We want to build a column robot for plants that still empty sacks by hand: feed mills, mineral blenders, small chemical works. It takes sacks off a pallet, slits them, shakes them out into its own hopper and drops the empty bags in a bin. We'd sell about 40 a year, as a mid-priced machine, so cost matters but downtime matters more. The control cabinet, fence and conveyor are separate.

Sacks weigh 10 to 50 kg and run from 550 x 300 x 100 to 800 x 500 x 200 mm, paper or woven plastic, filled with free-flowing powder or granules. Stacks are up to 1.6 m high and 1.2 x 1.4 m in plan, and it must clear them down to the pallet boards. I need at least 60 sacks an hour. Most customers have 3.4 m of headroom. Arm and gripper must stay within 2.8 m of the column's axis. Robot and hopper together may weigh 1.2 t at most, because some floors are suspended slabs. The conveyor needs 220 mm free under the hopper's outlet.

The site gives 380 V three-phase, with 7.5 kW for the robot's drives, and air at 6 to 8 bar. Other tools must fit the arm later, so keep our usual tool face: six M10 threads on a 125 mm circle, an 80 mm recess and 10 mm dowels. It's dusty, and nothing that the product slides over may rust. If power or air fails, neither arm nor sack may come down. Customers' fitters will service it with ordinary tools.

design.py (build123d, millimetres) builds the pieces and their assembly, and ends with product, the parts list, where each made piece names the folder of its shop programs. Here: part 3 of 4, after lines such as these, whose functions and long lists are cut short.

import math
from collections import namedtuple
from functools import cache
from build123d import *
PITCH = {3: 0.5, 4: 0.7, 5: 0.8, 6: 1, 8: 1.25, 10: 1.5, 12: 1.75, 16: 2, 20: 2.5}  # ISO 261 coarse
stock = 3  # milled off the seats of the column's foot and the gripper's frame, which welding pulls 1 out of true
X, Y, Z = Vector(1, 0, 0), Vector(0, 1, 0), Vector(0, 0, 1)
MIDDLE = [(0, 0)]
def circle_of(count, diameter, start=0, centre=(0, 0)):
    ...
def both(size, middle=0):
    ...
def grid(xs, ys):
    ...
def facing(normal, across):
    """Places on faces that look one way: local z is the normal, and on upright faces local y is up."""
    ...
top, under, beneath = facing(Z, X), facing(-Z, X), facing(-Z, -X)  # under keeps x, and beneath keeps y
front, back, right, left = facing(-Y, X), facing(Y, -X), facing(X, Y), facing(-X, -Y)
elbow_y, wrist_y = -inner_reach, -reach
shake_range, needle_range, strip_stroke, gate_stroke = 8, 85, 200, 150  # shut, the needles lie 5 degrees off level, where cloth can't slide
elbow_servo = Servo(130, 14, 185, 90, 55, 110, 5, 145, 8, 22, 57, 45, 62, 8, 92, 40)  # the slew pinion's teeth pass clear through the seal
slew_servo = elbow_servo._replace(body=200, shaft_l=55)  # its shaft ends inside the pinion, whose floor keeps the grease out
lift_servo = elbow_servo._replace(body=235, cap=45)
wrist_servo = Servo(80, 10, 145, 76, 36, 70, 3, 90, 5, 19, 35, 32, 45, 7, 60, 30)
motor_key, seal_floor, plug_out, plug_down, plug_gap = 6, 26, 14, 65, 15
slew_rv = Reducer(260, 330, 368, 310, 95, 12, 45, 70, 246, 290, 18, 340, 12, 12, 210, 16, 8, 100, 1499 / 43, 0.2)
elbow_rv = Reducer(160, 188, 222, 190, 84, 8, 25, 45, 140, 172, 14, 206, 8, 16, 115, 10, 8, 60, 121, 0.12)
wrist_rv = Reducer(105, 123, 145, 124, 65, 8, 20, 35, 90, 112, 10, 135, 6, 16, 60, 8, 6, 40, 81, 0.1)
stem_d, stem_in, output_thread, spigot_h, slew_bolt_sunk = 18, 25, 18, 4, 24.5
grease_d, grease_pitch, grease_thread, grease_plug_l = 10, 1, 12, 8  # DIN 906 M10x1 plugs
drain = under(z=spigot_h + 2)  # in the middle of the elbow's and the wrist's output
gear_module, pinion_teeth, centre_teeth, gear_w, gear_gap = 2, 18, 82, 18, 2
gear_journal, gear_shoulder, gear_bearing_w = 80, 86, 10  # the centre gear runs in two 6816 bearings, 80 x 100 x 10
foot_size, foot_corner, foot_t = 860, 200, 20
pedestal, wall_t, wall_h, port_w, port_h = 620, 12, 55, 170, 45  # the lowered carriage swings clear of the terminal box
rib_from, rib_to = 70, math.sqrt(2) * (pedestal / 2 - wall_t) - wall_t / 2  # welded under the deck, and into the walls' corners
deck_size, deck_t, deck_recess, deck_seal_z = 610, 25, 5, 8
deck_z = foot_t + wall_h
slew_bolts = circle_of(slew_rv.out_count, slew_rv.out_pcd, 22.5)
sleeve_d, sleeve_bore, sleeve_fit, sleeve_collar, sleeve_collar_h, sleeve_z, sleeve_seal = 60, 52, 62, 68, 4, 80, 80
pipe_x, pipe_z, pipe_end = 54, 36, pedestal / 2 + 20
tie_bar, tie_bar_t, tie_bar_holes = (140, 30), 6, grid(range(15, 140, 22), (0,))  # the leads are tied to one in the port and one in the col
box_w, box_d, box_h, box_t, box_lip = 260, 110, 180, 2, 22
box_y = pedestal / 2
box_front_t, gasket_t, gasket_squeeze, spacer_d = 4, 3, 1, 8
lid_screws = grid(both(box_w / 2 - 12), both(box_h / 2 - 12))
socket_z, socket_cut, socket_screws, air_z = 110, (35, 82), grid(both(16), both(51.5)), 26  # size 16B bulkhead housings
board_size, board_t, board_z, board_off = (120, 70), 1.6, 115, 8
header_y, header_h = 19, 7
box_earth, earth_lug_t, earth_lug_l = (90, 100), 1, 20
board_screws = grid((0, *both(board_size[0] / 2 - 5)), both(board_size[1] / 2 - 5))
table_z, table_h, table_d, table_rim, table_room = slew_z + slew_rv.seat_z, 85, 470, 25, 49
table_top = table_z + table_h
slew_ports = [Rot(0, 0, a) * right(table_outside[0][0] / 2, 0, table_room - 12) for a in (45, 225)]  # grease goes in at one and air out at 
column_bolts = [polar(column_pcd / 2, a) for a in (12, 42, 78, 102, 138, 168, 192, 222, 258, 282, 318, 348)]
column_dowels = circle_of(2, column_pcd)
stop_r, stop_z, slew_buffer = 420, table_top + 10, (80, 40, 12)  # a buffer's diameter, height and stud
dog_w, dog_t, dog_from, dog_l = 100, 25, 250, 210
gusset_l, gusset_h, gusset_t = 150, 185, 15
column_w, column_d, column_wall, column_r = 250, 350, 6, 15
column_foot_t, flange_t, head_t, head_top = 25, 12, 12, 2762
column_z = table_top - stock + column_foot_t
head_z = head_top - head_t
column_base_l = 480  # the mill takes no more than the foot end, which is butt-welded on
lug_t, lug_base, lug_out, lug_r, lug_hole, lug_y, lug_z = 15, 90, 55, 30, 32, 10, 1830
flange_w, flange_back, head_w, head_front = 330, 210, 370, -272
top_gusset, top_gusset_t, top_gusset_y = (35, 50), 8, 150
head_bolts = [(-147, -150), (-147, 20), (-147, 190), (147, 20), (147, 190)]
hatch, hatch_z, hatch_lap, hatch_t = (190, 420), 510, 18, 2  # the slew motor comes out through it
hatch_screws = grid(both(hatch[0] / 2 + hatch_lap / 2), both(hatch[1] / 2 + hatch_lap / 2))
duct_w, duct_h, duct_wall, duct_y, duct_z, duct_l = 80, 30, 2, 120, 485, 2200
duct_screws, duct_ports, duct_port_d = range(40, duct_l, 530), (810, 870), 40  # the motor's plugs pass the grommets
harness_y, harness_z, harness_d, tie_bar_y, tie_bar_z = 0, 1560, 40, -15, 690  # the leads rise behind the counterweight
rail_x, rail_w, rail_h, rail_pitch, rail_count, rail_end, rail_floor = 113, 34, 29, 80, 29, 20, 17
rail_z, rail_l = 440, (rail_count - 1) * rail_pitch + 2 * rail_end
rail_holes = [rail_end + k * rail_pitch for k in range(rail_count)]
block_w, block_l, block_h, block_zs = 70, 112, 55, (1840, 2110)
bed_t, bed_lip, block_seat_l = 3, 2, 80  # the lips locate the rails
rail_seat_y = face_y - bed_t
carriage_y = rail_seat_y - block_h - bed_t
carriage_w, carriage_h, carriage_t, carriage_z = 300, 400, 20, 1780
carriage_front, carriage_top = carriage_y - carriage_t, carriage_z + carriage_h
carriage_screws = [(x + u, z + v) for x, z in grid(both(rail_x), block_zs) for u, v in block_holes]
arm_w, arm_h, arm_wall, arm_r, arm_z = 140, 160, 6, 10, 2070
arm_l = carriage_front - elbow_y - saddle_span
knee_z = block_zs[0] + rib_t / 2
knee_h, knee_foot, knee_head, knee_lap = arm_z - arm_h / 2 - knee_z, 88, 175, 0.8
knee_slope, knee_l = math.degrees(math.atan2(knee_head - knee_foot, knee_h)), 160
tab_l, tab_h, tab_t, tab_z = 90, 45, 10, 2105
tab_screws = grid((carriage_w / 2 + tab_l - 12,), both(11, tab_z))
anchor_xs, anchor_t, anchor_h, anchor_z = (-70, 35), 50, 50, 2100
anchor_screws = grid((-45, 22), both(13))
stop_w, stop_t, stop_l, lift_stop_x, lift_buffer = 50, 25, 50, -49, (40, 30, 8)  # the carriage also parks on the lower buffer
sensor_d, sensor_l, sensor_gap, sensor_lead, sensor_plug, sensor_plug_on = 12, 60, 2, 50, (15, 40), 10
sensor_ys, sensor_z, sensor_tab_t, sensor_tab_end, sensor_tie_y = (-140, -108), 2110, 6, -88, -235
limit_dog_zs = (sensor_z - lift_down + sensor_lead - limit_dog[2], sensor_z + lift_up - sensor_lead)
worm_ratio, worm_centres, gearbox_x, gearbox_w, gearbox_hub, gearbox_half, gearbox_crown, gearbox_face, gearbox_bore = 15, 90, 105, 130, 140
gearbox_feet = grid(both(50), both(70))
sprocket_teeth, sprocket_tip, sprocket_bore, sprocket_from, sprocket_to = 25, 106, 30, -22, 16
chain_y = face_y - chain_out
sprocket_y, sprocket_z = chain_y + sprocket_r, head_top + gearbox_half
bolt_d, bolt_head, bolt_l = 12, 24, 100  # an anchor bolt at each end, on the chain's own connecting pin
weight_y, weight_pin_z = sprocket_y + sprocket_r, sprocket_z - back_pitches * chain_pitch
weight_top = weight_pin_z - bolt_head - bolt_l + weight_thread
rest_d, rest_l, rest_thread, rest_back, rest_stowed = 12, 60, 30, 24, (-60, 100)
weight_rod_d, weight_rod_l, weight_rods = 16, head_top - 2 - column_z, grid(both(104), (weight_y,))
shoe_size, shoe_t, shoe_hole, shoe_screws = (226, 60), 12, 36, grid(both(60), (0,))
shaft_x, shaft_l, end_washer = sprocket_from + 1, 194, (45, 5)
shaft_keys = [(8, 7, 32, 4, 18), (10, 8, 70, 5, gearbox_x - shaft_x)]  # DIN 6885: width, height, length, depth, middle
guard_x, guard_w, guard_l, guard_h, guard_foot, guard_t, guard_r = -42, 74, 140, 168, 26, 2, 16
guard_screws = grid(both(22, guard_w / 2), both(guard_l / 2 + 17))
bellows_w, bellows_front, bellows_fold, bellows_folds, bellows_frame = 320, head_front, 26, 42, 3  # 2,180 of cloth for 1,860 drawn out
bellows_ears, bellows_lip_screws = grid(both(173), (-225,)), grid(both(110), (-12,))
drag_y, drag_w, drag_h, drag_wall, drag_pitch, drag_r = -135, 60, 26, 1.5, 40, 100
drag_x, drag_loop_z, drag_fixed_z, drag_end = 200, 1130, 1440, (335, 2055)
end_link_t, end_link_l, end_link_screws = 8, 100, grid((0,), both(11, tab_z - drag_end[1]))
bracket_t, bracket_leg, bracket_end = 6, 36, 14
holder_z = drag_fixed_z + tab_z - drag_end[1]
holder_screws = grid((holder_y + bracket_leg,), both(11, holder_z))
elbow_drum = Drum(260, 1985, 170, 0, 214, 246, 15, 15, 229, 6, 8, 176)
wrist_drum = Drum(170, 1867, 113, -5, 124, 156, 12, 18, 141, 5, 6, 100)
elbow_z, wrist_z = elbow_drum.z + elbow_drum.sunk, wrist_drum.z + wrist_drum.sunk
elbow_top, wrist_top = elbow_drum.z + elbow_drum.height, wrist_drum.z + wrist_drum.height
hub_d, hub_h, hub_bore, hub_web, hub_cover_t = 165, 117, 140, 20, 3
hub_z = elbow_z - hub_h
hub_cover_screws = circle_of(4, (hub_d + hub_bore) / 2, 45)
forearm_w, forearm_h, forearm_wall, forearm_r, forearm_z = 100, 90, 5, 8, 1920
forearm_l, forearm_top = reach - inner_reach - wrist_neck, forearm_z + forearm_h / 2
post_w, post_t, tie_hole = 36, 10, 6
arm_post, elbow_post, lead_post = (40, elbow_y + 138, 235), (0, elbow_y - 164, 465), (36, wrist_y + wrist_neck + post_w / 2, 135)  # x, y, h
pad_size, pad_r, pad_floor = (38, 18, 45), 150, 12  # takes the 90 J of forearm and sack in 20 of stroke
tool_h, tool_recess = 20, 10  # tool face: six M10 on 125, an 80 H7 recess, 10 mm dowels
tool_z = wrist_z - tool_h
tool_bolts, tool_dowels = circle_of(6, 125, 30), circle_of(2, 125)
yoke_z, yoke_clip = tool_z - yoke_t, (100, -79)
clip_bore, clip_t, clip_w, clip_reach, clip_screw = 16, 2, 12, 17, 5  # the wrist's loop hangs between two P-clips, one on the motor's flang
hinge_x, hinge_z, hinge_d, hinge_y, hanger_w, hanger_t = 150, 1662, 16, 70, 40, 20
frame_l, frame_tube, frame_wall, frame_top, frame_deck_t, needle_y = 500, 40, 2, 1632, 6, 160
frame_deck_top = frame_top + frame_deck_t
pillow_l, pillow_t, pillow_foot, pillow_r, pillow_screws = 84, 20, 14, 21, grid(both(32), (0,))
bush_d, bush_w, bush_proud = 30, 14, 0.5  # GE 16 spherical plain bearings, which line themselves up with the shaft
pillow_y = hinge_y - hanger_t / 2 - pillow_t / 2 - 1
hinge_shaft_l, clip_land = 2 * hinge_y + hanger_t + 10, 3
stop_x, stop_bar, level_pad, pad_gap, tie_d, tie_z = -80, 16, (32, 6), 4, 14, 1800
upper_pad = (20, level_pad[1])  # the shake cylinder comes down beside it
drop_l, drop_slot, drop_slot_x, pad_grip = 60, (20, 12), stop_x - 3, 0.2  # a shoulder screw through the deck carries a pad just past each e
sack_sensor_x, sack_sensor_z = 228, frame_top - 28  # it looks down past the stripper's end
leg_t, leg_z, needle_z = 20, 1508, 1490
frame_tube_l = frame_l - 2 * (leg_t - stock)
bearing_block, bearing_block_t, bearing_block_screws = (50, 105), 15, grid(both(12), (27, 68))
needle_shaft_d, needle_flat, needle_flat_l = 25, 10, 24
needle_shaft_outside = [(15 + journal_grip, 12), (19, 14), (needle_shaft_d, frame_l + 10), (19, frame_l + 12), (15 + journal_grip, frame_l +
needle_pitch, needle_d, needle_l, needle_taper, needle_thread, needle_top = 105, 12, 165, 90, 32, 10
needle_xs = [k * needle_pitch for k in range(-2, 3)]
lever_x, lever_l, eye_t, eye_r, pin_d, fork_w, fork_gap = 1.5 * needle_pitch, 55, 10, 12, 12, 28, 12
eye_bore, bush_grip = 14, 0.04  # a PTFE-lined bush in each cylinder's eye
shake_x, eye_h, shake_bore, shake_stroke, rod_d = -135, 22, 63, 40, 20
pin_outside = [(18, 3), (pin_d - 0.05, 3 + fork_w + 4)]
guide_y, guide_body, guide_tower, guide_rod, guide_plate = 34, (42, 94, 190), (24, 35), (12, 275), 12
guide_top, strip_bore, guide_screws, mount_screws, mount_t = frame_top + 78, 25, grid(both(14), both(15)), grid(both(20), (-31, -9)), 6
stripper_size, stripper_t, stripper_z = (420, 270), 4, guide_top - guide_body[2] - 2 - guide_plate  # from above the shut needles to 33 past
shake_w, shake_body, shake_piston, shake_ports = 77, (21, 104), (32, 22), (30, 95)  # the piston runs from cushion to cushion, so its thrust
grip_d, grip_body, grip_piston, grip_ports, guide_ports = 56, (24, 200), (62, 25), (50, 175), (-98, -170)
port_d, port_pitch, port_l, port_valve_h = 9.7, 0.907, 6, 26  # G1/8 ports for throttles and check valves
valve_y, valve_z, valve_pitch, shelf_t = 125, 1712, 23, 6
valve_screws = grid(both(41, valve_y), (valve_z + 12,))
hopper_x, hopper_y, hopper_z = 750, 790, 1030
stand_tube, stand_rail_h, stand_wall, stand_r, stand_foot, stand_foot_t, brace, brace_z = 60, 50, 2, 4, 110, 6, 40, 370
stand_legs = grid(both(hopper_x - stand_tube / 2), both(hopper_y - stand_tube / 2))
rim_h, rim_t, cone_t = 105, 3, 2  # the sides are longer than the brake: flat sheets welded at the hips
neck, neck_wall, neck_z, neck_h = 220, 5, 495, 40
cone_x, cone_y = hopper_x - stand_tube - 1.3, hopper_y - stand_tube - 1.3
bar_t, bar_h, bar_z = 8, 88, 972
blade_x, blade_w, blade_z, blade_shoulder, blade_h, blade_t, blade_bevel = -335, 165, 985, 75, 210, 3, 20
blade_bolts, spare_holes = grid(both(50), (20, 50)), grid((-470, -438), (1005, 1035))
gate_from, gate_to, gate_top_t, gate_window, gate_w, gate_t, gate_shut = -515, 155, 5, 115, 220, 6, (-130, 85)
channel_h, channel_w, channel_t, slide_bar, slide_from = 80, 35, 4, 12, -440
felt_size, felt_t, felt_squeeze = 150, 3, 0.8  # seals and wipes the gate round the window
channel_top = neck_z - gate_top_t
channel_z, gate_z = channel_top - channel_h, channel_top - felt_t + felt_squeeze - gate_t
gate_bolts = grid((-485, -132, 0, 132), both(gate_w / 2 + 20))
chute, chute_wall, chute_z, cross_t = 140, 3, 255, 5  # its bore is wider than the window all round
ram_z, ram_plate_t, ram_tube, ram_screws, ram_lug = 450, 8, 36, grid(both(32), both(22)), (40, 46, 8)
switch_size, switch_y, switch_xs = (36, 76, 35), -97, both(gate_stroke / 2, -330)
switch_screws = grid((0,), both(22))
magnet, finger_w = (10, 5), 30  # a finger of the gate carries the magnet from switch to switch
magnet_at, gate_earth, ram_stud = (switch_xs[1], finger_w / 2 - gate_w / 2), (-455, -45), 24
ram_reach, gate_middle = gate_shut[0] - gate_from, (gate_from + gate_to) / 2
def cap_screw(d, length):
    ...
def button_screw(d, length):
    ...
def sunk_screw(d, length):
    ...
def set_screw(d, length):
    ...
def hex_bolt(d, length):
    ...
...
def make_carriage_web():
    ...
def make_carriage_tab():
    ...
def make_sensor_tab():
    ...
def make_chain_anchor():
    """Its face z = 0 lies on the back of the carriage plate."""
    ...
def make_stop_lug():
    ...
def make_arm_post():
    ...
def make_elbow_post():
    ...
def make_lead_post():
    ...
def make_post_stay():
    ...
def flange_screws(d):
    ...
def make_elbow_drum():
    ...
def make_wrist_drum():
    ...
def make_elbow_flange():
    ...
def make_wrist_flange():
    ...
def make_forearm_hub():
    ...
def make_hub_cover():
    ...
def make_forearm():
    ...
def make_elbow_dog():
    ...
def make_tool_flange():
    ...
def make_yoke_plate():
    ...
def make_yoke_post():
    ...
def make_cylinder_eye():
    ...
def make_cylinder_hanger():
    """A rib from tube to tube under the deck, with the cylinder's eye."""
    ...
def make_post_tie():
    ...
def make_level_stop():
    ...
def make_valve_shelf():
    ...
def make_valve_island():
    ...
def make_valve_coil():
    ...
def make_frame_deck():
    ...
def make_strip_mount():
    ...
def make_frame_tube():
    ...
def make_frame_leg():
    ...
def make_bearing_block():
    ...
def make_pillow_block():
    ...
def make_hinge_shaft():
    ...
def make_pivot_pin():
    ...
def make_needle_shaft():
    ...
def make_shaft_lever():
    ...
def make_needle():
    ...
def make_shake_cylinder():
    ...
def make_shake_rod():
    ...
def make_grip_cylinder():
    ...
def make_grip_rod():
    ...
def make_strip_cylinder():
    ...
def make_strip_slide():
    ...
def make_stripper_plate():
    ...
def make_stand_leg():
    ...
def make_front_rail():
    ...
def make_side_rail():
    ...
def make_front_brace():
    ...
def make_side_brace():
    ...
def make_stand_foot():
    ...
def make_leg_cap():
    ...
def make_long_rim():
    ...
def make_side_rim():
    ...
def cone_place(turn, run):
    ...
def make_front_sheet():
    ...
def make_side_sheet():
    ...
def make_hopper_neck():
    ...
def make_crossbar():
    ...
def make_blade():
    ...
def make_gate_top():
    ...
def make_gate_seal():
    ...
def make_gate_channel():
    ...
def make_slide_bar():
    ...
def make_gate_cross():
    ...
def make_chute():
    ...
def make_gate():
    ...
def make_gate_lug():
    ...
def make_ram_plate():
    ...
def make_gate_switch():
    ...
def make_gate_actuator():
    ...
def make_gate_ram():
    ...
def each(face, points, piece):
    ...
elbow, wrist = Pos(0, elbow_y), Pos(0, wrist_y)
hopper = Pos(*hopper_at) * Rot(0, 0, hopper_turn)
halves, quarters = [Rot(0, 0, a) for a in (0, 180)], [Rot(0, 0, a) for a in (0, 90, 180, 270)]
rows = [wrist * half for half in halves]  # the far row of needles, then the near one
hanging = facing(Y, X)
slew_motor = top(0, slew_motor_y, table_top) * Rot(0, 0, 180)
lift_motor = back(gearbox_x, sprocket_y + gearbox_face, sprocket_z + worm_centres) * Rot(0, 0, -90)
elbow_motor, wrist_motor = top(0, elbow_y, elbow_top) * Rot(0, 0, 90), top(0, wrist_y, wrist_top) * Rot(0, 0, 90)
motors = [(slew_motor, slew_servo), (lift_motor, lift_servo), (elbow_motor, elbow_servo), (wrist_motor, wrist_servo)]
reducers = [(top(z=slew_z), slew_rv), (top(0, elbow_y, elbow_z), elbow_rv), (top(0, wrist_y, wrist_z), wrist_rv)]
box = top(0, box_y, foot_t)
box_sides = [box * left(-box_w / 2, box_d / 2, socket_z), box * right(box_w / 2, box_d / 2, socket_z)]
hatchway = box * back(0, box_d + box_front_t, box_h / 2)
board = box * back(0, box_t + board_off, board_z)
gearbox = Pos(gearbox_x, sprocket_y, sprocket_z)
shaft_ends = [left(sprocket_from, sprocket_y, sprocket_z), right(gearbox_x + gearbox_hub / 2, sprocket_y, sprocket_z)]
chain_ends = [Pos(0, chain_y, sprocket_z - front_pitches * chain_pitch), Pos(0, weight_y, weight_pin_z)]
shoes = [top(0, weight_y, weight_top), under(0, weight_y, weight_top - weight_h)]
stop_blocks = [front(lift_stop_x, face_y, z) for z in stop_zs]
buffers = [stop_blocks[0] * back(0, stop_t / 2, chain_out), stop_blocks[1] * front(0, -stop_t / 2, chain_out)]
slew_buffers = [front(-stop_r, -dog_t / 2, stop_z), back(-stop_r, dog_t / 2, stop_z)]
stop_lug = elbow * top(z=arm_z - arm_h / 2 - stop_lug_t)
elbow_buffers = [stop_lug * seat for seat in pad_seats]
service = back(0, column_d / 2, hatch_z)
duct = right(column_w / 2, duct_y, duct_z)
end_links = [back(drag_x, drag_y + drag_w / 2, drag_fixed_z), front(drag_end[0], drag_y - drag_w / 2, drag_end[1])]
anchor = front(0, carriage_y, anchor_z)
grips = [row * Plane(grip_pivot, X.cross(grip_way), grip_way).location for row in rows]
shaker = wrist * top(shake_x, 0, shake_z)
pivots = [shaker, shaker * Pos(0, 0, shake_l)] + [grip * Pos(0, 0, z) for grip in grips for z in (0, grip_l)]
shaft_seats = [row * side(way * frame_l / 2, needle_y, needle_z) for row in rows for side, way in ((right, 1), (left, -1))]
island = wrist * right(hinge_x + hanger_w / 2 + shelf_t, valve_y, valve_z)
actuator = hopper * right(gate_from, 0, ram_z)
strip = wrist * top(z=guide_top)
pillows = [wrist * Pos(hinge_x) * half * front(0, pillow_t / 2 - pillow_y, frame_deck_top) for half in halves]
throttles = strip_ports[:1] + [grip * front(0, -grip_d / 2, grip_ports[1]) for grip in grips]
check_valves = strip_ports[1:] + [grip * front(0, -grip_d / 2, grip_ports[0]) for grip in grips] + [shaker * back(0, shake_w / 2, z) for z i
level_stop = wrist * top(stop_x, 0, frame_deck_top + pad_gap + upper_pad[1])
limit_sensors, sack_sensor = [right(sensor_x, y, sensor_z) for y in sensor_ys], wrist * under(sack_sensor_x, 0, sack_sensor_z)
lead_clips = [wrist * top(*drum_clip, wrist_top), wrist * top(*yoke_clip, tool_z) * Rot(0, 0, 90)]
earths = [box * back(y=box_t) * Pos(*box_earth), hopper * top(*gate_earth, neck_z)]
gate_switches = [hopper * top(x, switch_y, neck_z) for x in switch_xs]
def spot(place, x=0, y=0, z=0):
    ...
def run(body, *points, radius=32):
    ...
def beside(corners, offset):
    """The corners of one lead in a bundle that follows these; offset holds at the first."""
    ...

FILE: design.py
def cable(d, corners, finish="black rubber"):
    """A lead that takes each corner on its radius, or as widely as its straights allow."""
    legs = [b[1] - a[1] for a, b in zip(corners, corners[1:])]
    cuts = [0] + [c[2] * math.tan(math.radians(a.get_angle(b)) / 2) for c, a, b in zip(corners[1:], legs, legs[1:])] + [0]
    room = [min(1, 0.999 * leg.length / max(a + b, 1e-6)) for leg, a, b in zip(legs, cuts, cuts[1:])]
    through = [(*corners[0][:2], legs[0])]
    for (body, point, _), a, b, cut, *fits in zip(corners[1:], legs, legs[1:], cuts[1:], room, room[1:]):
        for leg, side in ((a, -1), (b, 1)):
            place = point + leg.normalized() * side * cut * min(fits)
            if (place - through[-1][1]).length > 4:
                through.append((body, place, leg))
    if (corners[-1][1] - through[-1][1]).length < 4:
        through.pop()
    through.append((*corners[-1][:2], legs[-1]))
    return {"d": d, "finish": finish, "through": [[body, [round(v, 1) for v in p], [round(v, 3) for v in w.normalized()]] for body, p, w in through]}


def harness():
    socket_x, box_middle, lay = box_w / 2 - 14, box_y + box_d / 2, 10
    riser = run("base", (0, box_middle, 100), (0, box_middle, 44), (0, 0, 44), radius=40) + run("column", (0, 0, table_top + 5))

    def from_box(x, y, start):
        """From a socket (at a height), the board (at a header) or the air inlet, down the box and up the slew axis."""
        lead = beside(riser, (x * lay, y * lay, 0))
        _, down, _ = lead[0]
        kind, at = start
        if kind == "air":
            return run("base", (-socket_x, box_middle, foot_t + air_z), (down.X, box_middle, foot_t + air_z), (down.X, box_y - 40, lead[1][1].Z)) + lead[2:]
        if kind == "board":
            plug = spot(board, at, -header_y, board_t + header_h)
            return run("base", plug, (plug.X, down.Y, plug.Z), radius=20) + lead[1:]
        return run("base", (socket_x if kind == "signal" else -socket_x, down.Y, at), (down.X, down.Y, at), radius=28) + lead[1:]

    def to_plug(body, place, servo, side, length):
        tip = motor_plug(servo, side)
        return run(body, spot(place, tip.X, tip.Y, tip.Z - length), spot(place, *tip))

    loop, end = Vector(drag_x + drag_r, drag_y, drag_loop_z), Vector(drag_end[0], drag_y, drag_end[1])
    slant = math.radians(drag_path().tangent_at(1).get_angle(Y))
    turn = loop + Vector(drag_r * math.tan(math.pi / 4 + slant / 2), 0, -drag_r)
    arm_top = arm_z + arm_h / 2
    climb = run("column", (10, 0, 420), (10, 0, tie_bar_z + 40), (70, harness_y, 1000), (70, harness_y, harness_z), (drag_x, harness_y, harness_z), (drag_x, drag_y, harness_z), radius=40)
    climb += run("column", (drag_x, drag_y, drag_loop_z - drag_r), turn, radius=drag_r)
    climb += run("carriage", end + (end - turn).normalized() * 48, (240, -150, 2135), (232, -225, 2150), (160, -310, 2158), (40, -340, arm_top + 18), (40, -480, arm_top + 17), radius=38)
    post_y, post_top = arm_post[1] + 16, arm_top + arm_post[2]
    arch = run("carriage", (40, -900, arm_top + 10), (40, post_y, arm_top + 10), (40, post_y, post_top + 30), (85, post_y - 15, 2500), radius=34)
    arch += run("forearm", (0, elbow_post[1] - 17, 2505), radius=90)
    arch += run("forearm", (-2, elbow_post[1] - 17, forearm_top + 14), (-2, elbow_post[1] - 170, forearm_top + 14), (8, wrist_y + 260, forearm_top + 14), radius=34)

    def to_arm(x, y, start):
        return from_box(x, y, start) + beside(climb, (-y * lay, (1 - x) * lay, 0))[1:]

    def to_wrist(x, y, start):
        return to_arm(x, y, start) + beside(arch, ((x - 1) * 8.4, 0, (y - 0.5) * 8.4))[1:]

    def to_lift(x, y, start, port, side):
        wall, lane = column_w / 2 - column_wall / 2, duct_y + 14 * side
        lead = from_box(x, y, start)
        lead += run("column", (x * lay, -y * lay, port - 190), (wall - 45, duct_y, port - 90), (wall - 45, duct_y, port - 26), (wall + 21, duct_y, port + 12), (wall + 21, lane, port + 90))
        lead += run("column", (wall + 21, lane, duct_z + duct_l + 12), (head_w / 2 + 14, lane, head_z - 14), (head_w / 2 + 14, lane - 40, head_top + 50))
        return lead + to_plug("column", lift_motor, lift_servo, side, 110)

    def to_slew(x, y, start, side):
        """Up the axis and down again, so that 650 of lead takes the column's twist."""
        tip, high, low, lane = spot(slew_motor, *motor_plug(slew_servo, side)), 700 - 8 * side, column_z + 16 + 6 * side, 5 + 10 * side
        loop = run("column", (x * lay, -y * lay, high), (tip.X, lane, high), (tip.X, lane, low), radius=30)
        return from_box(x, y, start) + loop + to_plug("column", slew_motor, slew_servo, side, tip.Z - low)

    def to_sensor(k, start):
        """Through the drag chain, across the arm's root and along the sensors' tab."""
        tab, lane, plug = -carriage_w / 2 - sensor_tab_t - 2.5, sensor_z + 5 * k - 2.5, spot(limit_sensors[k], z=plug_end)
        points = [(40, -335 - 5 * k, arm_top + 4), (-85, -330 - 5 * k, arm_top + 4), (tab, carriage_front - 30, lane), (tab, sensor_tie_y + 25, lane)]
        points += [(plug.X - 20 - 6 * k, sensor_tie_y + 50, lane), (plug.X - 20 - 6 * k, plug.Y, plug.Z), plug]
        return to_arm(1, k - 0.5, start)[:-2] + run("carriage", *points, radius=18)

    def to_valves(shift):
        """The clips lie 35 degrees apart, and both above the yoke, so the loop winds on to the tool flange: a full turn takes 640 of its 670.
        The nylon air tube, which the lead is bound to, holds the slack out above the frame."""
        upper, lower = ([spot(clip, clip_reach, way * 30, clip_bore / 2 + clip_t) for way in (1, -1)] for clip in lead_clips)
        at = lambda *points: [spot(wrist, *point) for point in points]
        lead = run("forearm", *at((20, 215, 1990), (66, 165, 1990)), *upper, *at((35, -90, 1992), (-55, -85, 1992), (-165, -95, 1815)), radius=30)
        lead += run("wrist", *at((-105, -165, 1838), (10, -110, 1860)), *lower, *at((156, -116, 1848), (196, -84, 1775), (205, 20, 1760), (192, 100, 1790), (187, 116, valve_z + 30)), radius=30)
        return beside(lead, Z * shift)

    def air_tube(k, points, body, place, port, out):
        start = spot(island, 9 * k - 32, -6, 9)
        lead = run("wrist", start, start - Z * 28, radius=19) + run("frame", *[(x, wrist_y + y, z) for x, y, z in points], radius=19)
        return cable(6, lead + run(body, spot(place, *(Vector(port) + out * 34)), spot(place, *port), radius=19), "black plastic")

    def reed_lead(k, points, body, place, switch, out):
        start = spot(island, 40 + 4 * (k // 4), -6, 3 + 4 * (k % 4))
        lead = run("wrist", start, start - Z * 22, radius=12) + run("frame", *[(x, wrist_y + y, z) for x, y, z in points], radius=12)
        return cable(3, lead + run(body, spot(place, *(Vector(switch) + out * 20)), spot(place, *switch), radius=12))

    def earth_lead(place, *points):
        return cable(4, run("base", *[spot(place, 0, -earth_lug_l - out, 3) for out in (0, 30)], *points, radius=13), "#9bb52a plastic")

    def pilot_line(body, place, *ends):
        return cable(4, run(body, *[spot(place, *end) for end in ends]), "black plastic")

    grip_port, shake_port, strip_port = -grip_d / 2 - port_valve_h, shake_w / 2 + port_valve_h, guide_body[0] / 2 + port_valve_h
    plug_end = sensor_plug_on - sensor_l - sensor_plug[1]
    return [
        cable(9, to_slew(-1.5, 1, ("power", 160), 1)),
        cable(7, to_slew(-1.5, 0, ("signal", 163), -1)),
        cable(9, to_lift(-0.5, -1, ("power", 148), duct_ports[0], 1)),
        cable(7, to_lift(-1.5, -1, ("signal", 152), duct_ports[1], -1)),
        cable(4, to_sensor(0, ("board", 31))),
        cable(4, to_sensor(1, ("board", 46))),
        cable(8, to_arm(0.5, -1, ("power", 136)) + run("carriage", (-15, -900, arm_top + 6), (-15, elbow_y + 190, arm_top + 20)) + to_plug("carriage", elbow_motor, elbow_servo, 1, 85)),
        cable(7, to_arm(1.5, -1, ("signal", 141)) + run("carriage", (12, -900, arm_top + 6), (12, elbow_y + 190, arm_top + 20)) + to_plug("carriage", elbow_motor, elbow_servo, -1, 85)),
        cable(8, to_wrist(0.5, 0, ("power", 124)) + to_plug("forearm", wrist_motor, wrist_servo, 1, 66)),
        cable(7, to_wrist(1.5, 0, ("signal", 130)) + to_plug("forearm", wrist_motor, wrist_servo, -1, 66)),
        cable(8, to_wrist(0.5, 1, ("air", 0)) + to_valves(-3.7), "black plastic"),
        cable(7, to_wrist(1.5, 1, ("board", -4)) + to_valves(4.1)),
        *[cable(d, run("base", (socket_x, box_middle - 10, z), spot(board, -50, header_y, out), spot(board, x, header_y, out), spot(board, x, header_y, board_t + header_h), radius=21))
          for d, z, x, out in ((7, 118, -4, 32), (4, 108, 30, 39))],
        air_tube(7, [(60, 140, 1670)], "shake cylinder", shaker, (0, shake_port, shake_ports[0]), Y),
        air_tube(6, [(60, 125, 1680)], "shake cylinder", shaker, (0, shake_port, shake_ports[1]), Y),
        air_tube(5, [(120, 120, 1662), (108, 115, 1612)], "frame", strip, (strip_port, 0, guide_ports[0]), X),
        air_tube(4, [(112, 108, 1662), (100, 100, 1560)], "frame", strip, (strip_port, 0, guide_ports[1]), X),
        air_tube(3, [(130, 100, 1660), (120, 90, 1600), (85, 20, 1590)], "far cylinder", grips[0], (0, grip_port, grip_ports[0]), -Y),
        air_tube(2, [(140, 96, 1660), (110, 84, 1590)], "far cylinder", grips[0], (0, grip_port, grip_ports[1]), -Y),
        air_tube(1, [(125, 110, 1668), (30, 105, 1660), (-20, 100, 1590)], "near cylinder", grips[1], (0, grip_port, grip_ports[0]), -Y),
        air_tube(0, [(115, 100, 1672), (20, 92, 1668), (-45, 85, 1590)], "near cylinder", grips[1], (0, grip_port, grip_ports[1]), -Y),
        reed_lead(0, [(60, 152, 1680), (-40, 80, 1720)], "shake cylinder", shaker, (34.5, 12, 60), X),
        reed_lead(1, [(100, 150, 1684), (60, 90, 1684)], "frame", strip, (guide_body[0] / 2, 20, -20), X),
        reed_lead(2, [(135, 118, 1660), (122, 104, 1600)], "far cylinder", grips[0], (0, -grip_d / 2, 150), -Y),
        reed_lead(3, [(120, 122, 1664), (25, 114, 1658), (-30, 108, 1595)], "near cylinder", grips[1], (0, -grip_d / 2, 150), -Y),
        reed_lead(4, [(140, 124, 1656), (128, 108, 1605), (108, -20, 1585)], "far cylinder", grips[0], (0, -grip_d / 2, 75), -Y),
        reed_lead(5, [(120, 128, 1660), (20, 120, 1654), (-36, 114, 1600)], "near cylinder", grips[1], (0, -grip_d / 2, 75), -Y),
        reed_lead(6, [(206, 160, 1666), (206, 70, 1666), (228, 36, 1714)], "frame", sack_sensor, (0, 0, plug_end), -Z),
        earth_lead(earths[0], (-85, box_middle - 12, 70), (-85, box_middle - 12, 100), (-socket_x, box_middle - 12, 100)),
        earth_lead(earths[1], *[spot(hopper, gate_from - x, -145, ram_z + 70) for x in (10, 49)]),
        *[pilot_line(f"{side} cylinder", grip, (0, grip_port + 6, grip_ports[1] - 6.5), (0, grip_port + 6, grip_ports[0] + 6.5)) for side, grip in zip(("far", "near"), grips)],
        pilot_line("frame", strip, (strip_port - 6, 0, guide_ports[0] - 6.5), (strip_port - 6, 0, guide_ports[1] + 6.5)),
        *[pilot_line("shake cylinder", shaker, (0, shake_port - back, shake_ports[0] + 6.5), (0, shake_port - back, shake_ports[1] - 6.5)) for back in (6, 14)],
        # A spare lead and its plug, tied to their post and not connected
        cable(6, run("forearm", (14, wrist_y + 195, forearm_top + 8), (22, wrist_y + 122, forearm_top + 34), (24, wrist_y + 115, 2108), (60, wrist_y + 190, 2102), radius=25)),
        cable(20, run("forearm", (60, wrist_y + 190, 2102), (92, wrist_y + 225, 2085)), "green plastic"),
        *[cable(5, run("base", *[spot(hopper, *p) for p in ((x, switch_y - 46, neck_z + 17), (x, y, neck_z + 17), (gate_from - 20, y, ram_z + 80), (gate_from - 49, y, ram_z + 80))], radius=18))
          for x, y in zip(switch_xs, (-175, -190))],
        cable(14, run("base", *[spot(hopper, *p) for p in ((gate_from - 85, -225, ram_z + 80), (gate_from - 90, -340, ram_z + 70), (-660, -690, 430), (-775, -720, 395), (-765, -815, 380),
                                                           (-330, -795, brace_z - 15), (595, -795, brace_z - 15), (595, -845, 7), (595, -1020, 7))], radius=45)),
    ]


if __name__ == "__main__":
    wall, rib, stop_block, lug, grease_plug = make_pedestal_wall(), make_pedestal_rib(), make_stop_block(), make_lifting_lug(), set_screw(grease_d, grease_plug_l)
    gusset, knee_side, web, post, cylinder_eye, hanger = make_stop_gusset(), make_knee_side(), make_carriage_web(), make_yoke_post(), make_cylinder_eye(), make_cylinder_hanger()
    frame_rail, leg, seat, pillow, channel = make_frame_tube(), make_frame_leg(), make_bearing_block(), make_pillow_block(), make_gate_channel()
    front_rail, side_rail, long_rim, front_sheet, side_sheet = make_front_rail(), make_side_rail(), make_long_rim(), make_front_sheet(), make_side_sheet()
    slide, cross, trip, bracket = make_slide_bar(), make_gate_cross(), make_limit_dog(), make_top_gusset()
    (slew_at, _), (elbow_at, _), (wrist_at, _) = reducers
    elbow_flange_z, wrist_flange_z = elbow_top - elbow_drum.rim - elbow_drum.spigot, wrist_top - wrist_drum.rim - wrist_drum.spigot
    assembly = Compound(children=[
        Pos() * make_foot_plate(),  # Foot plate-1
        *[turn * front(wall_t / 2, wall_t - pedestal / 2, foot_t) * wall for turn in quarters[::3]],  # Pedestal wall
        quarters[1] * front(wall_t / 2, wall_t - pedestal / 2, foot_t) * make_drain_wall(),  # Drain wall-1
        quarters[2] * front(wall_t / 2, wall_t - pedestal / 2, foot_t) * make_port_wall(),  # Port wall-1
        *[turn * Rot(0, 0, 45) * front(rib_from, wall_t / 2, foot_t) * rib for turn in quarters],  # Pedestal rib
        top(z=deck_z) * make_pedestal_deck(),  # Pedestal deck-1
        Pos() * make_drain_pipe(),  # Drain pipe-1
        right(pipe_end, 0, pipe_z) * grease_plug,  # Drain plug-1
        back(y=-dog_t / 2) * make_stop_post(),  # Stop post-1
        *[facing(X * way, Y * way)(-stop_r - way * gusset_t / 2, way * dog_t / 2, foot_t) * gusset for way in (1, -1)],  # Stop gusset
        *[place * make_buffer(*slew_buffer) for place in slew_buffers],  # Slew buffer
        right(-32, box_y - 110, foot_t + tie_bar[1] / 2) * make_tie_bar(),  # Tie bar-1
        box * make_terminal_box(),  # Terminal box-1
        box * top(z=box_h) * make_box_top(),  # Box top-1
        hatchway * Pos(0, 0, -box_front_t) * make_box_front(),  # Box front-1
        hatchway * Pos(0, 0, gasket_t - gasket_squeeze) * make_terminal_lid(),  # Terminal lid-1
        hatchway * Pos(0, 0, -gasket_squeeze) * make_lid_gasket(),  # Lid gasket-1
        *each(hatchway * Pos(0, 0, gasket_t - gasket_squeeze + box_t), lid_screws, button_screw(4, 8)),  # Lid screw
        *each(hatchway, lid_screws, ring(4.3, spacer_d, gasket_t - gasket_squeeze)),  # Lid spacer
        box_sides[0] * make_socket(),  # Power socket-1
        box_sides[1] * make_socket(),  # Signal socket-1
        *[s for side in box_sides for s in each(side * Pos(0, 0, 4), socket_screws, cap_screw(4, 12))],  # Socket screw
        *[s for side in box_sides for s in each(side * under(z=-box_t), socket_screws, nut(4))],  # Socket nut
        *[place * Pos(0, 0, -t) * plain_round(6, 16) for place, t in zip(earths, (box_t, gate_top_t))],  # Earth stud
        *[place * make_earth_lug() for place in earths],  # Earth lug
        *[place * Pos(0, 0, earth_lug_t) * nut(6) for place in earths],  # Earth nut
        box * left(-box_w / 2, box_d / 2, air_z) * make_air_inlet(),  # Air inlet-1
        box * right(box_t - box_w / 2, box_d / 2, air_z) * nut(16, 8),  # Air inlet nut-1
        *each(box * back(z=board_z), board_screws, make_standoff()),  # Standoff
        board * make_signal_board(),  # Signal board-1
        *each(board * Pos(0, 0, board_t), board_screws, cap_screw(3, 6)),  # Board screw

        top(z=deck_z + deck_seal_z) * lip_seal(sleeve_d, sleeve_seal, 8),  # Sleeve seal-1
        slew_at * make_reducer_output(slew_rv),  # Slew reducer output-1
        slew_at * make_reducer_case(slew_rv),  # Slew reducer case-1
        *[slew_at * Pos(0, 0, z) * main_bearing(slew_rv) for z in race_zs(slew_rv)],  # Slew main bearing
        slew_at * Pos(0, 0, slew_rv.length + gear_gap) * Rot(0, 0, 180 / centre_teeth) * make_centre_gear(),  # Centre gear-1
        slew_at * Pos(0, 0, slew_rv.length - gear_bearing_w) * gear_bearing(),  # Lower gear bearing-1
        top(z=table_z + table_room) * gear_bearing(),  # Upper gear bearing-1
        slew_at * Pos(0, 0, slew_rv.seat_z + 6) * o_ring(slew_rv.pilot - 5),  # Slew O-ring-1
        *each(slew_at * Pos(0, 0, slew_rv.length - slew_bolt_sunk), slew_bolts, cap_screw(16, 90)),  # Slew output screw
        top(z=table_z) * make_turntable(),  # Turntable-1
        *each(top(z=table_top - 12.5), case_screws(slew_rv), cap_screw(12, 90)),  # Slew case screw
        top(z=sleeve_z) * make_cable_sleeve(),  # Cable sleeve-1
        *[top(z=table_z) * port * grease_plug for port in slew_ports],  # Grease plug
        slew_motor * make_motor(slew_servo),  # Slew motor-1
        slew_motor * make_rotor(slew_servo),  # Slew rotor-1
        slew_motor * make_brake(slew_servo),  # Slew brake-1
        slew_motor * Pos(0, 0, slew_servo.body + 4) * make_encoder(slew_servo),  # Slew encoder-1
        slew_motor * make_slew_pinion(),  # Slew pinion-1
        *[place * set_screw_place(s) * set_screw(6, 6) for place, s in motors if s is not lift_servo],  # Gear set screw
        *[place * under(z=s.seal_w - seal_floor) * lip_seal(s.hub, s.seal_d, s.seal_w) for place, s in motors[::2]],  # Input seal
        *[screw for place, s in motors[:3] for screw in each(place * Pos(0, 0, s.flange), motor_screws(s), cap_screw(8, 30))],  # Motor screw

        top(z=table_top - stock) * make_column_foot(),  # Column foot-1
        right(dog_from, 0, stop_z) * Rot(0, 0, 90) * make_slew_dog(),  # Slew dog-1
        top(z=column_z) * make_column_base(),  # Column base-1
        top(z=column_z + column_base_l) * make_column_tube(),  # Column tube-1
        front(0, -column_d / 2, column_z) * make_rail_plate(),  # Rail plate-1
        *[top(-column_w / 2, y, z) * Rot(0, 0, 90) * trip for y, z in zip(sensor_ys, limit_dog_zs)],  # Limit dog
        *[place * stop_block for place in stop_blocks],  # Stop block
        *[place * make_buffer(*lift_buffer) for place in buffers],  # Buffer
        back(column_w / 2 - column_wall, tie_bar_y - tie_bar_t, tie_bar_z) * make_tie_bar(),  # Tie bar-2
        *[facing(Y * way, Z)(way * column_w / 2, lug_y - way * lug_t / 2, lug_z) * lug for way in (1, -1)],  # Lifting lug
        top(z=head_z - flange_t) * make_top_flange(),  # Top flange-1
        *[side(way * column_w / 2, top_gusset_y, head_z - flange_t) * bracket for side, way in ((front, 1), (back, -1))],  # Top gusset
        *each(top(z=table_top - 20), column_dowels, dowel(10, 40)),  # Column dowel
        *each(top(z=column_z), column_bolts, cap_screw(16, 45)),  # Column screw
        *each(front(0, rail_seat_y, rail_z), grid(both(rail_x), (0,)), make_rail_bed()),  # Rail bed
        *each(front(0, rail_seat_y, rail_z), grid(both(rail_x), (0,)), make_rail()),  # Rail
        *each(front(0, rail_seat_y - rail_floor, rail_z), grid(both(rail_x), rail_holes), cap_screw(8, 30)),  # Rail screw
        *each(front(0, rail_seat_y), grid(both(rail_x), block_zs), make_guide_block()),  # Guide block
        service * make_hatch_cover(),  # Hatch cover-1
        *each(service * Pos(0, 0, hatch_t), hatch_screws, button_screw(5, 8)),  # Hatch screw
        *each(right(column_w / 2 - column_wall - 2), grid((duct_y,), duct_ports), grommet(duct_port_d, column_wall)),  # Duct grommet
        right(column_w / 2 - column_wall - 2, harness_y, harness_z) * grommet(harness_d, column_wall),  # Harness grommet-1
        duct * make_duct(),  # Duct-1
        duct * make_duct_lid(),  # Duct lid-1
        *each(duct * Pos(0, 0, duct_wall), grid((0,), duct_screws), button_screw(5, 8)),  # Duct screw

        top(z=head_z) * make_head_plate(),  # Head plate-1
        *each(top(z=head_top), head_bolts, cap_screw(10, 25)),  # Head screw
        top(*rest_stowed, head_top) * hex_bolt(rest_d, rest_l),  # Rest screw-1
        gearbox * make_gearbox(),  # Lift gearbox-1
        gearbox * front(0, 8 - gearbox_half, worm_centres) * make_worm_cap(),  # Worm cap-1
        gearbox * right() * make_worm_wheel(),  # Worm wheel-1
        lift_motor * make_worm(),  # Worm-1
        *each(under(gearbox_x, sprocket_y, head_z), gearbox_feet, sunk_screw(12, 30)),  # Gearbox screw
        lift_motor * make_motor(lift_servo),  # Lift motor-1
        lift_motor * make_rotor(lift_servo),  # Lift rotor-1
        lift_motor * make_brake(lift_servo),  # Lift brake-1
        lift_motor * Pos(0, 0, lift_servo.body + 4) * make_encoder(lift_servo),  # Lift encoder-1
        right(shaft_x, sprocket_y, sprocket_z) * make_drive_shaft(),  # Drive shaft-1
        top(shaft_x + shaft_keys[0][4], sprocket_y, sprocket_z + sprocket_bore / 2 - shaft_keys[0][3]) * parallel_key(*shaft_keys[0][:3]),  # Sprocket key-1
        top(shaft_x + shaft_keys[1][4], sprocket_y, sprocket_z + gearbox_bore / 2 - shaft_keys[1][3]) * parallel_key(*shaft_keys[1][:3]),  # Wheel key-1
        right(0, sprocket_y, sprocket_z) * make_sprocket(),  # Sprocket-1
        *[end * make_end_washer() for end in shaft_ends],  # End washer
        *[end * Pos(0, 0, end_washer[1]) * cap_screw(10, 20) for end in shaft_ends],  # Shaft screw
        right(0, sprocket_y, sprocket_z) * make_chain(),  # Chain-1
        *[place * make_anchor_bolt() for place in chain_ends],  # Anchor bolt
        *[place * nut(bolt_d, 6) for place in (top(0, chain_y, anchor_z + anchor_h / 2), shoes[0])],  # Anchor lock nut
        under(0, chain_y, anchor_z - anchor_h / 2) * lock_nut(bolt_d),  # Anchor nut-1
        front(0, weight_y, weight_top) * make_counterweight(),  # Counterweight-1
        *[place * make_weight_shoe() for place in shoes],  # Weight shoe
        *[s for place in shoes for s in each(place * Pos(0, 0, shoe_t), shoe_screws, shoulder_screw(shoe_t))],  # Shoe screw
        *each(top(z=column_z), weight_rods, make_weight_rod()),  # Weight rod
        *each(beneath(z=table_top), weight_rods, sunk_screw(8, 35)),  # Rod screw
        right(guard_x, sprocket_y, head_top) * make_guard(),  # Guard-1
        right(guard_x, sprocket_y, head_top) * make_guard_side(),  # Guard side-1
        *each(top(guard_x, sprocket_y, head_top + guard_t), guard_screws, cap_screw(5, 12)),  # Guard screw

        front(0, carriage_y, carriage_z) * make_carriage_plate(),  # Carriage plate-1
        *each(front(0, carriage_y + bed_t), grid(both(rail_x), block_zs), make_block_bed()),  # Block bed
        front(0, carriage_front, arm_z) * make_inner_arm(),  # Inner arm-1
        front(0, carriage_front - arm_l, arm_z) * make_arm_saddle(),  # Arm saddle-1
        *[left(x, carriage_front, knee_z) * knee_side for x in (arm_w / 2, arm_wall - arm_w / 2)],  # Knee side
        front(0, carriage_front - knee_foot, knee_z) * Rot(knee_slope, 0, 0) * Pos(0, 2, -arm_wall) * make_knee_front(),  # Knee front-1

        under(0, carriage_front, knee_z) * make_carriage_ledge(),  # Carriage ledge-1
        *[facing(-Z * way, X * way)(way * arm_w / 2, carriage_front, block_zs[1]) * web for way in (1, -1)],  # Carriage web
        front(carriage_w / 2, carriage_front + tab_t, tab_z) * make_carriage_tab(),  # Carriage tab-1
        right(-carriage_w / 2 - sensor_tab_t, 0, sensor_z) * make_sensor_tab(),  # Sensor tab-1
        *[place * make_sensor() for place in limit_sensors],  # Limit sensor
        *[face * nut(sensor_d, 6) for y in sensor_ys for face in (right(-carriage_w / 2, y, sensor_z), left(-carriage_w / 2 - sensor_tab_t, y, sensor_z))],  # Sensor nut
        *[place * Pos(0, 0, sensor_plug_on - sensor_l) * make_sensor_plug() for place in (*limit_sensors, sack_sensor)],  # Sensor plug
        elbow * top(z=elbow_drum.z) * make_elbow_drum(),  # Elbow drum-1
        front(arm_post[0], arm_post[1] + post_t / 2, arm_z + arm_h / 2) * make_arm_post(),  # Arm post-1
        *each(front(0, carriage_front), carriage_screws, cap_screw(8, 35)),  # Carriage screw
        anchor * make_chain_anchor(),  # Chain anchor-1
        *each(anchor * under(z=10.5 - anchor_t), anchor_screws, cap_screw(10, 55)),  # Anchor screw
        stop_lug * make_stop_lug(),  # Stop lug-1
        *[place * make_elbow_buffer() for place in elbow_buffers],  # Elbow buffer
        *[place * Pos(0, 0, pad_floor) * cap_screw(6, 25) for place in elbow_buffers],  # Buffer screw
        top(z=carriage_top + bellows_frame) * make_bellows(),  # Bellows-1
        top(z=carriage_top) * make_bellows_foot(),  # Bellows foot-1
        top(z=head_z - bellows_frame) * make_bellows_head(),  # Bellows head-1
        *each(front(0, carriage_front - 2, carriage_top), bellows_lip_screws, button_screw(5, 12)),  # Bellows screw
        *[under(x, y, head_z - bellows_frame) * button_screw(5, 12) for x, y in bellows_ears],  # Bellows screw
        front(y=drag_y) * make_drag_chain(),  # Drag chain-1
        *[place * make_end_link() for place in end_links],  # End link
        top(z=holder_z) * make_chain_holder(),  # Chain holder-1
        top(z=tab_z) * make_chain_carrier(),  # Chain carrier-1
        *[s for place in end_links for s in each(place * Pos(0, 0, end_link_t + bracket_t), end_link_screws, cap_screw(6, 12))],  # Link screw
        *each(right(column_w / 2 + bracket_t), holder_screws, cap_screw(6, 12)),  # Holder screw
        *each(front(0, carriage_front - bracket_t), tab_screws, cap_screw(6, 16)),  # Carrier screw

        elbow_at * make_reducer_case(elbow_rv),  # Elbow reducer case-1
        elbow_at * make_reducer_output(elbow_rv),  # Elbow reducer output-1
        *[elbow_at * Pos(0, 0, z) * main_bearing(elbow_rv) for z in race_zs(elbow_rv)],  # Elbow main bearing
        elbow_at * Pos(0, 0, elbow_rv.seat_z + 6) * o_ring(elbow_rv.pilot - 5),  # Elbow O-ring-1
        *each(elbow_at * under(z=elbow_rv.flange_z), case_screws(elbow_rv), cap_screw(8, 35)),  # Elbow case screw
        elbow * top(z=elbow_flange_z) * make_elbow_flange(),  # Elbow flange-1
        elbow * top(z=elbow_flange_z + 6) * o_ring(elbow_drum.bore - 5),  # Elbow flange O-ring-1
        *each(elbow * top(z=elbow_top - 6.5), flange_screws(elbow_drum), cap_screw(6, 20)),  # Elbow flange screw
        *each(elbow * top(z=elbow_top), circle_of(2, elbow_drum.plug_pcd), grease_plug),  # Grease plug
        elbow_motor * make_motor(elbow_servo),  # Elbow motor-1
        elbow_motor * make_rotor(elbow_servo),  # Elbow rotor-1
        elbow_motor * make_brake(elbow_servo),  # Elbow brake-1
        elbow_motor * Pos(0, 0, elbow_servo.body + 4) * make_encoder(elbow_servo),  # Elbow encoder-1
        elbow_motor * make_input_gear(elbow_servo, elbow_top - elbow_z - elbow_rv.length + stem_in),  # Elbow input gear-1

        elbow * top(z=hub_z) * make_forearm_hub(),  # Forearm hub-1
        front(0, elbow_y, forearm_z) * make_forearm(),  # Forearm-1
        wrist * top(z=wrist_drum.z) * make_wrist_drum(),  # Wrist drum-1
        front(elbow_post[0], elbow_post[1] + post_t / 2, forearm_top) * make_elbow_post(),  # Elbow post-1
        right(-post_w / 2, elbow_post[1] + post_t / 2, forearm_top) * make_elbow_dog(),  # Elbow dog-1
        left(post_w / 2, elbow_post[1] - post_t / 2, forearm_top) * make_post_stay(),  # Post stay-1
        right(lead_post[0] - post_t / 2, lead_post[1], forearm_top) * make_lead_post(),  # Lead post-1
        *[pin for place, r in reducers[1:] for pin in each(place, output_dowel(r), make_diamond_pin())],  # Output dowel
        *[place * drain * grease_plug for place, _ in reducers[1:]],  # Drain plug
        *each(elbow_at * under(z=-hub_web), output_screws(elbow_rv), cap_screw(10, 35)),  # Hub screw
        elbow * top(z=hub_z - hub_cover_t) * make_hub_cover(),  # Hub cover-1
        *each(elbow * under(z=hub_z - hub_cover_t), hub_cover_screws, button_screw(4, 10)),  # Hub cover screw
        wrist_at * make_reducer_case(wrist_rv),  # Wrist reducer case-1
        wrist_at * make_reducer_output(wrist_rv),  # Wrist reducer output-1
        *[wrist_at * Pos(0, 0, z) * main_bearing(wrist_rv) for z in race_zs(wrist_rv)],  # Wrist main bearing
        wrist_at * Pos(0, 0, wrist_rv.seat_z + 6) * o_ring(wrist_rv.pilot - 5),  # Wrist O-ring-1
        wrist * top(z=wrist_flange_z + 6) * o_ring(wrist_drum.bore - 5),  # Wrist O-ring-2
        *each(wrist_at * under(z=wrist_rv.flange_z), case_screws(wrist_rv), cap_screw(6, 25)),  # Wrist case screw
        wrist * top(z=wrist_flange_z) * make_wrist_flange(),  # Wrist flange-1
        *each(wrist * top(z=wrist_top - 5.5), flange_screws(wrist_drum), cap_screw(5, 16)),  # Wrist flange screw
        *each(wrist * top(z=wrist_top), circle_of(2, wrist_drum.plug_pcd), grease_plug),  # Grease plug
        wrist_motor * under(z=wrist_servo.seal_w - seal_floor) * lip_seal(wrist_servo.hub, wrist_servo.seal_d, wrist_servo.seal_w),  # Wrist seal-1
        wrist_motor * make_motor(wrist_servo),  # Wrist motor-1
        wrist_motor * make_rotor(wrist_servo),  # Wrist rotor-1
        wrist_motor * make_brake(wrist_servo),  # Wrist brake-1
        wrist_motor * Pos(0, 0, wrist_servo.body + 4) * make_encoder(wrist_servo),  # Wrist encoder-1
        wrist_motor * make_input_gear(wrist_servo, wrist_top - wrist_z - wrist_rv.length + stem_in),  # Wrist input gear-1
        *each(wrist_motor * Pos(0, 0, wrist_servo.flange), motor_screws(wrist_servo), cap_screw(5, 20)),  # Wrist motor screw
        wrist * top(z=tool_z) * make_tool_flange(),  # Tool flange-1
        *each(wrist * under(z=tool_z + tool_recess), output_screws(wrist_rv), cap_screw(8, 25)),  # Tool flange screw

        wrist * top(z=yoke_z) * make_yoke_plate(),  # Yoke plate-1
        *[wrist * hanging(hinge_x, y, yoke_z) * post for y in both(hinge_y)],  # Yoke post
        wrist * back(hinge_x, hanger_t / 2 - hinge_y, tie_z) * make_post_tie(),  # Post tie-1
        level_stop * make_level_stop(),  # Level stop-1
        level_stop * under() * make_level_pad(*upper_pad),  # Upper level pad-1
        level_stop * top(z=-drop_l) * make_level_pad(*level_pad),  # Level pad-1
        level_stop * under(z=-drop_l) * shoulder_screw(drop_l),  # Drop screw-1
        *[place * make_lead_clip() for place in lead_clips],  # Lead clip
        *[place * Pos(0, 0, clip_t) * button_screw(clip_screw, 12) for place in lead_clips],  # Clip screw
        wrist * hanging(shake_x, 0, yoke_z) * cylinder_eye,  # Cylinder eye-1
        wrist * front(shake_x, 0, frame_deck_top) * cylinder_eye,  # Cylinder eye-2
        wrist * right(hinge_x + hanger_w / 2, 0, valve_z) * make_valve_shelf(),  # Valve shelf-1
        *each(wrist * top(z=yoke_z), tool_dowels, dowel(10, 24)),  # Tool dowel
        *each(wrist * under(z=yoke_z), tool_bolts, cap_screw(10, 25)),  # Tool screw
        island * make_valve_island(),  # Valve island-1
        *each(island, grid((-valve_pitch, 0, valve_pitch), (0,)), make_valve_coil()),  # Valve coil
        *each(island * Pos(-valve_y, -valve_z, 18), valve_screws, cap_screw(4, 25)),  # Valve screw
        wrist * back(hinge_x, -hinge_shaft_l / 2, hinge_z) * make_hinge_shaft(),  # Hinge shaft-1
        *[wrist * Pos(hinge_x) * half * back(0, hinge_shaft_l / 2 - clip_land - 1.325, hinge_z) * e_clip(12, 23, 1.3) for half in halves],  # Hinge clip
        *[wrist * right(hinge_x + (hinge_d - 0.04) / 2 + 10, y, hinge_z) * set_screw(6, 10) for y in both(hinge_y)],  # Hinge set screw
        wrist * top(z=frame_top) * make_frame_deck(),  # Frame deck-1
        *[row * right(-frame_tube_l / 2, needle_y, frame_top - frame_tube / 2) * frame_rail for row in rows],  # Frame tube
        *[place * Pos(0, leg_z - needle_z, stock - leg_t) * leg for place in shaft_seats],  # Frame leg
        *[row * facing(X, -Y)(lever_x, 0, frame_top) * hanger for row in rows],  # Cylinder hanger
        wrist * left(-guide_body[0] / 2, 0, frame_deck_top) * make_strip_mount(),  # Strip mount-1
        sack_sensor * make_sensor(),  # Sack sensor-1
        *[wrist * face * nut(sensor_d, 6) for face in (under(sack_sensor_x, 0, frame_top), top(sack_sensor_x, 0, frame_deck_top))],  # Sensor nut
        *[place * pillow for place in pillows],  # Pillow block
        *[place * Pos(0, hinge_z - frame_deck_top, pillow_t + bush_proud - bush_w) * ring(hinge_d, bush_d, bush_w) for place in pillows],  # Hinge bush
        *[s for y in both(pillow_y) for s in each(wrist * under(hinge_x, y, frame_top), pillow_screws, cap_screw(8, 20))],  # Pillow screw
        *[place * seat for place in shaft_seats],  # Bearing block
        *[place * outer_ring(6002) for place in shaft_seats],  # Shaft outer ring
        *[place * inner_ring(6002) for place in shaft_seats],  # Shaft inner ring
        *[s for place in shaft_seats for s in each(place * Pos(0, 0, bearing_block_t), bearing_block_screws, cap_screw(6, 30))],  # Block screw
        *[row * right(-needle_shaft_outside[-1][1] / 2, needle_y, needle_z) * make_needle_shaft() for row in rows],  # Needle shaft
        *[row * right(lever_x, needle_y, needle_z) * Rot(0, 0, needle_range / 2) * make_shaft_lever() for row in rows],  # Shaft lever
        *[row * under(x, needle_y, needle_z + needle_top) * make_needle() for row in rows for x in needle_xs],  # Needle
        *[row * under(x, needle_y, needle_z - needle_flat) * nut(12, 6) for row in rows for x in needle_xs],  # Needle nut
        shaker * make_shake_cylinder(),  # Shake cylinder-1
        shaker * make_shake_rod(),  # Shake rod-1
        *[grip * make_grip_cylinder() for grip in grips],  # Grip cylinder
        *[grip * make_grip_rod() for grip in grips],  # Grip rod
        *[place * front(y=fork_w / 2 + pin_outside[0][1]) * make_pivot_pin() for place in pivots],  # Pivot pin
        *[place * front(y=-fork_w / 2 - 0.125) * e_clip(9, 18.5, 1.1) for place in pivots],  # Pin clip
        *[pivots[k] * front(y=eye_t / 2) * ring(pin_d, eye_bore + bush_grip, eye_t) for k in (1, 0, 2, 4, 3, 5)],  # Eye bush
        *[place * make_port_valve() for place in throttles],  # Throttle
        *[place * make_port_valve() for place in check_valves],  # Check valve
        strip * make_strip_cylinder(),  # Strip cylinder-1
        wrist * top(z=stripper_z) * make_strip_slide(),  # Strip slide-1
        *each(strip * left(-guide_body[0] / 2 - mount_t), mount_screws, cap_screw(6, 16)),  # Strip cylinder screw
        wrist * top(z=stripper_z - stripper_t) * make_stripper_plate(),  # Stripper plate-1
        *each(wrist * under(z=stripper_z - stripper_t), guide_screws, button_screw(6, 12)),  # Stripper screw

        *each(hopper, stand_legs, make_stand_foot()),  # Stand foot
        *each(hopper * top(z=stand_foot_t), stand_legs, make_stand_leg()),  # Stand leg
        *each(hopper * top(z=hopper_z - cone_t), stand_legs, make_leg_cap()),  # Leg cap
        *[hopper * half * right(stand_tube - hopper_x, stand_tube / 2 - hopper_y, hopper_z - stand_rail_h / 2) * front_rail for half in halves],  # Front rail
        *[hopper * half * back(hopper_x - stand_tube / 2, stand_tube - hopper_y, hopper_z - stand_rail_h / 2) * side_rail for half in halves],  # Side rail
        hopper * right(stand_tube - hopper_x, stand_tube / 2 - hopper_y, brace_z) * make_front_brace(),  # Front brace-1
        hopper * back(hopper_x - stand_tube / 2, stand_tube - hopper_y, brace_z) * make_side_brace(),  # Side brace-1
        *[hopper * half * front(0, stand_r + rim_t - hopper_y, hopper_z) * long_rim for half in halves],  # Long rim
        hopper * right(hopper_x - stand_r - rim_t, 0, hopper_z) * make_side_rim(),  # Side rim-1
        *[hopper * cone_place(turn, cone_y) * front_sheet for turn in (0, 180)],  # Front sheet
        *[hopper * cone_place(turn, cone_x) * side_sheet for turn in (90, 270)],  # Side sheet
        hopper * top(z=neck_z) * make_hopper_neck(),  # Hopper neck-1
        hopper * front(0, bar_t / 2, bar_z) * make_crossbar(),  # Crossbar-1
        hopper * front(blade_x, -bar_t / 2, blade_z) * make_blade(),  # Blade-1
        *each(hopper * front(blade_x, -bar_t / 2 - blade_t, blade_z), blade_bolts, button_screw(8, 25)),  # Blade screw
        *each(hopper * back(blade_x, bar_t / 2, blade_z), blade_bolts, lock_nut(8)),  # Blade nut
        hopper * top(z=channel_top) * make_gate_top(),  # Gate top-1
        hopper * top(z=channel_top - felt_t) * make_gate_seal(),  # Gate seal-1
        *[hopper * facing(X, -Z * way)(gate_middle, way * gate_w / 2, channel_z + channel_h / 2) * channel for way in (1, -1)],  # Gate channel
        *[hopper * right(slide_from, y, gate_z - slide_bar / 2) * slide for y in both((gate_w - slide_bar) / 2)],  # Slide bar
        *[hopper * right(x, 0, channel_z) * cross for x in (-chute / 2 - cross_t, chute / 2, gate_to - cross_t)],  # Gate cross
        hopper * top(z=chute_z) * make_chute(),  # Chute-1
        actuator * make_ram_plate(),  # Ram plate-1
        *each(hopper * top(z=neck_z), gate_bolts, hex_bolt(8, 20)),  # Gate bolt
        *each(hopper * under(z=channel_top - channel_t), gate_bolts, lock_nut(8)),  # Gate nut
        hopper * top(z=gate_z) * make_gate(),  # Gate-1
        hopper * top(*magnet_at, gate_z + gate_t - magnet[1]) * plain_round(*magnet),  # Gate magnet-1
        hopper * right(gate_shut[0], 0, gate_z) * make_gate_lug(),  # Gate lug-1
        *[place * make_gate_switch() for place in gate_switches],  # Gate switch
        *[s for place in gate_switches for s in each(place * Pos(0, 0, switch_size[2] - 4.5), switch_screws, cap_screw(4, 35))],  # Switch screw
        actuator * make_gate_actuator(),  # Gate actuator-1
        actuator * make_gate_ram(),  # Gate ram-1
        *each(actuator * Pos(0, 0, ram_plate_t), ram_screws, cap_screw(6, 16)),  # Actuator screw
        actuator * Pos(0, 0, ram_reach + ram_lug[2]) * lock_nut(10),  # Ram nut-1
    ])

    # ---- What each piece is
    RED, YELLOW, CREAM, DARK, BRUSHED = "#d0261c paint", "#f2ab08 paint", "#e9e4d8 plastic", "#26282a paint", "#9c9891 stainless steel"
    S235, C45, SS304, ALU = "mild steel S235", "steel C45", "stainless steel 304", "aluminium 6061-T6"

    def made(material, finish, *names, **more):
        return {name: {"folder": name.lower().replace(" ", "_"), "material": material, "finish": finish, **more} for name in names}

    def bought(what, material, finish, grams, **more):
        return {"bought": what, "material": material, "finish": finish, "grams": grams, **more}

    def threads(face, points, d, depth, male=False, pitch=None):
        return [{"male": male, "d": d, "pitch": pitch or PITCH[d], "from": spot(face, *p), "to": spot(face, *p, -depth)} for p in points]

    def servo(name, what, case, rotor, brake):
        return {f"{name} motor": bought(what, "aluminium", "#17181a paint", case), f"{name} rotor": bought(what, "steel", "steel", rotor),
                f"{name} brake": bought(what, "steel", "zinc steel", brake), f"{name} encoder": bought(what, "FR4", "green plastic", 60)}

    def reducer(name, what, r, case, output, race):
        flange = threads(top(z=r.seat_z), case_screws(r), r.screw, r.seat_z - r.flange_z) if r is slew_rv else []
        face = [] if r is slew_rv else threads(under(), output_screws(r), r.out_screw, output_thread) + threads(drain, MIDDLE, grease_d, grease_thread, pitch=grease_pitch)
        return {f"{name} reducer case": bought(what, "steel", "blackened steel", case, threads=flange), f"{name} reducer output": bought(what, "steel", "steel", output, threads=face),
                f"{name} main bearing": bought(what, "steel", "chrome", race)}

    def buffer(size, grams):
        d, height, stud = size
        return bought(f"polyurethane buffer {d} x {height}, M{stud} stud", "rubber", "black rubber", grams, threads=threads(top(), MIDDLE, stud, stud, True))

    def ports(*faces, male=False):
        return [thread for face in faces for thread in threads(face, MIDDLE, port_d, port_l + 2 * (not male), male, port_pitch)]

    def input_gear(what, s, grams):
        return bought(what, "steel", "blackened steel", grams, threads=threads(set_screw_place(s) * Pos(0, 0, (s.hub - s.shaft) / 2 - 6), MIDDLE, 6, (s.hub - s.shaft) / 2))

    RV200, RV80, RV20 = ("cycloidal reducer RV-200C, hollow, 1960 N m, with centre gear", "cycloidal reducer RV-80E-121, 784 N m", "cycloidal reducer RV-20E-81, 167 N m")
    SERVO = "AC servo motor {} frame, 380 V {} kW {} A, {} N m, 24 V spring brake {} N m, 17-bit multi-turn absolute encoder"
    WORM_BOX = "worm gearbox NMRV 090, 15:1, 360 N m"
    BELLOWS, DRAG, VALVES = "pleated way cover 320 wide, 60 to 1880 long, with end frames", "drag chain 23 x 57 R100, with end links", "valve island, three 5/2 double-solenoid valves 24 V 2.5 W, eight inputs"
    SHAKE, GRIP, STRIP = (f"air cylinder {size}, 10 bar, cushioned, with reed switches" for size in ("63 x 40 compact", "50 x 75 round", "25 x 200 guided"))
    RAM = "electric linear actuator 380 V 90 W, 800 N, 150 stroke"
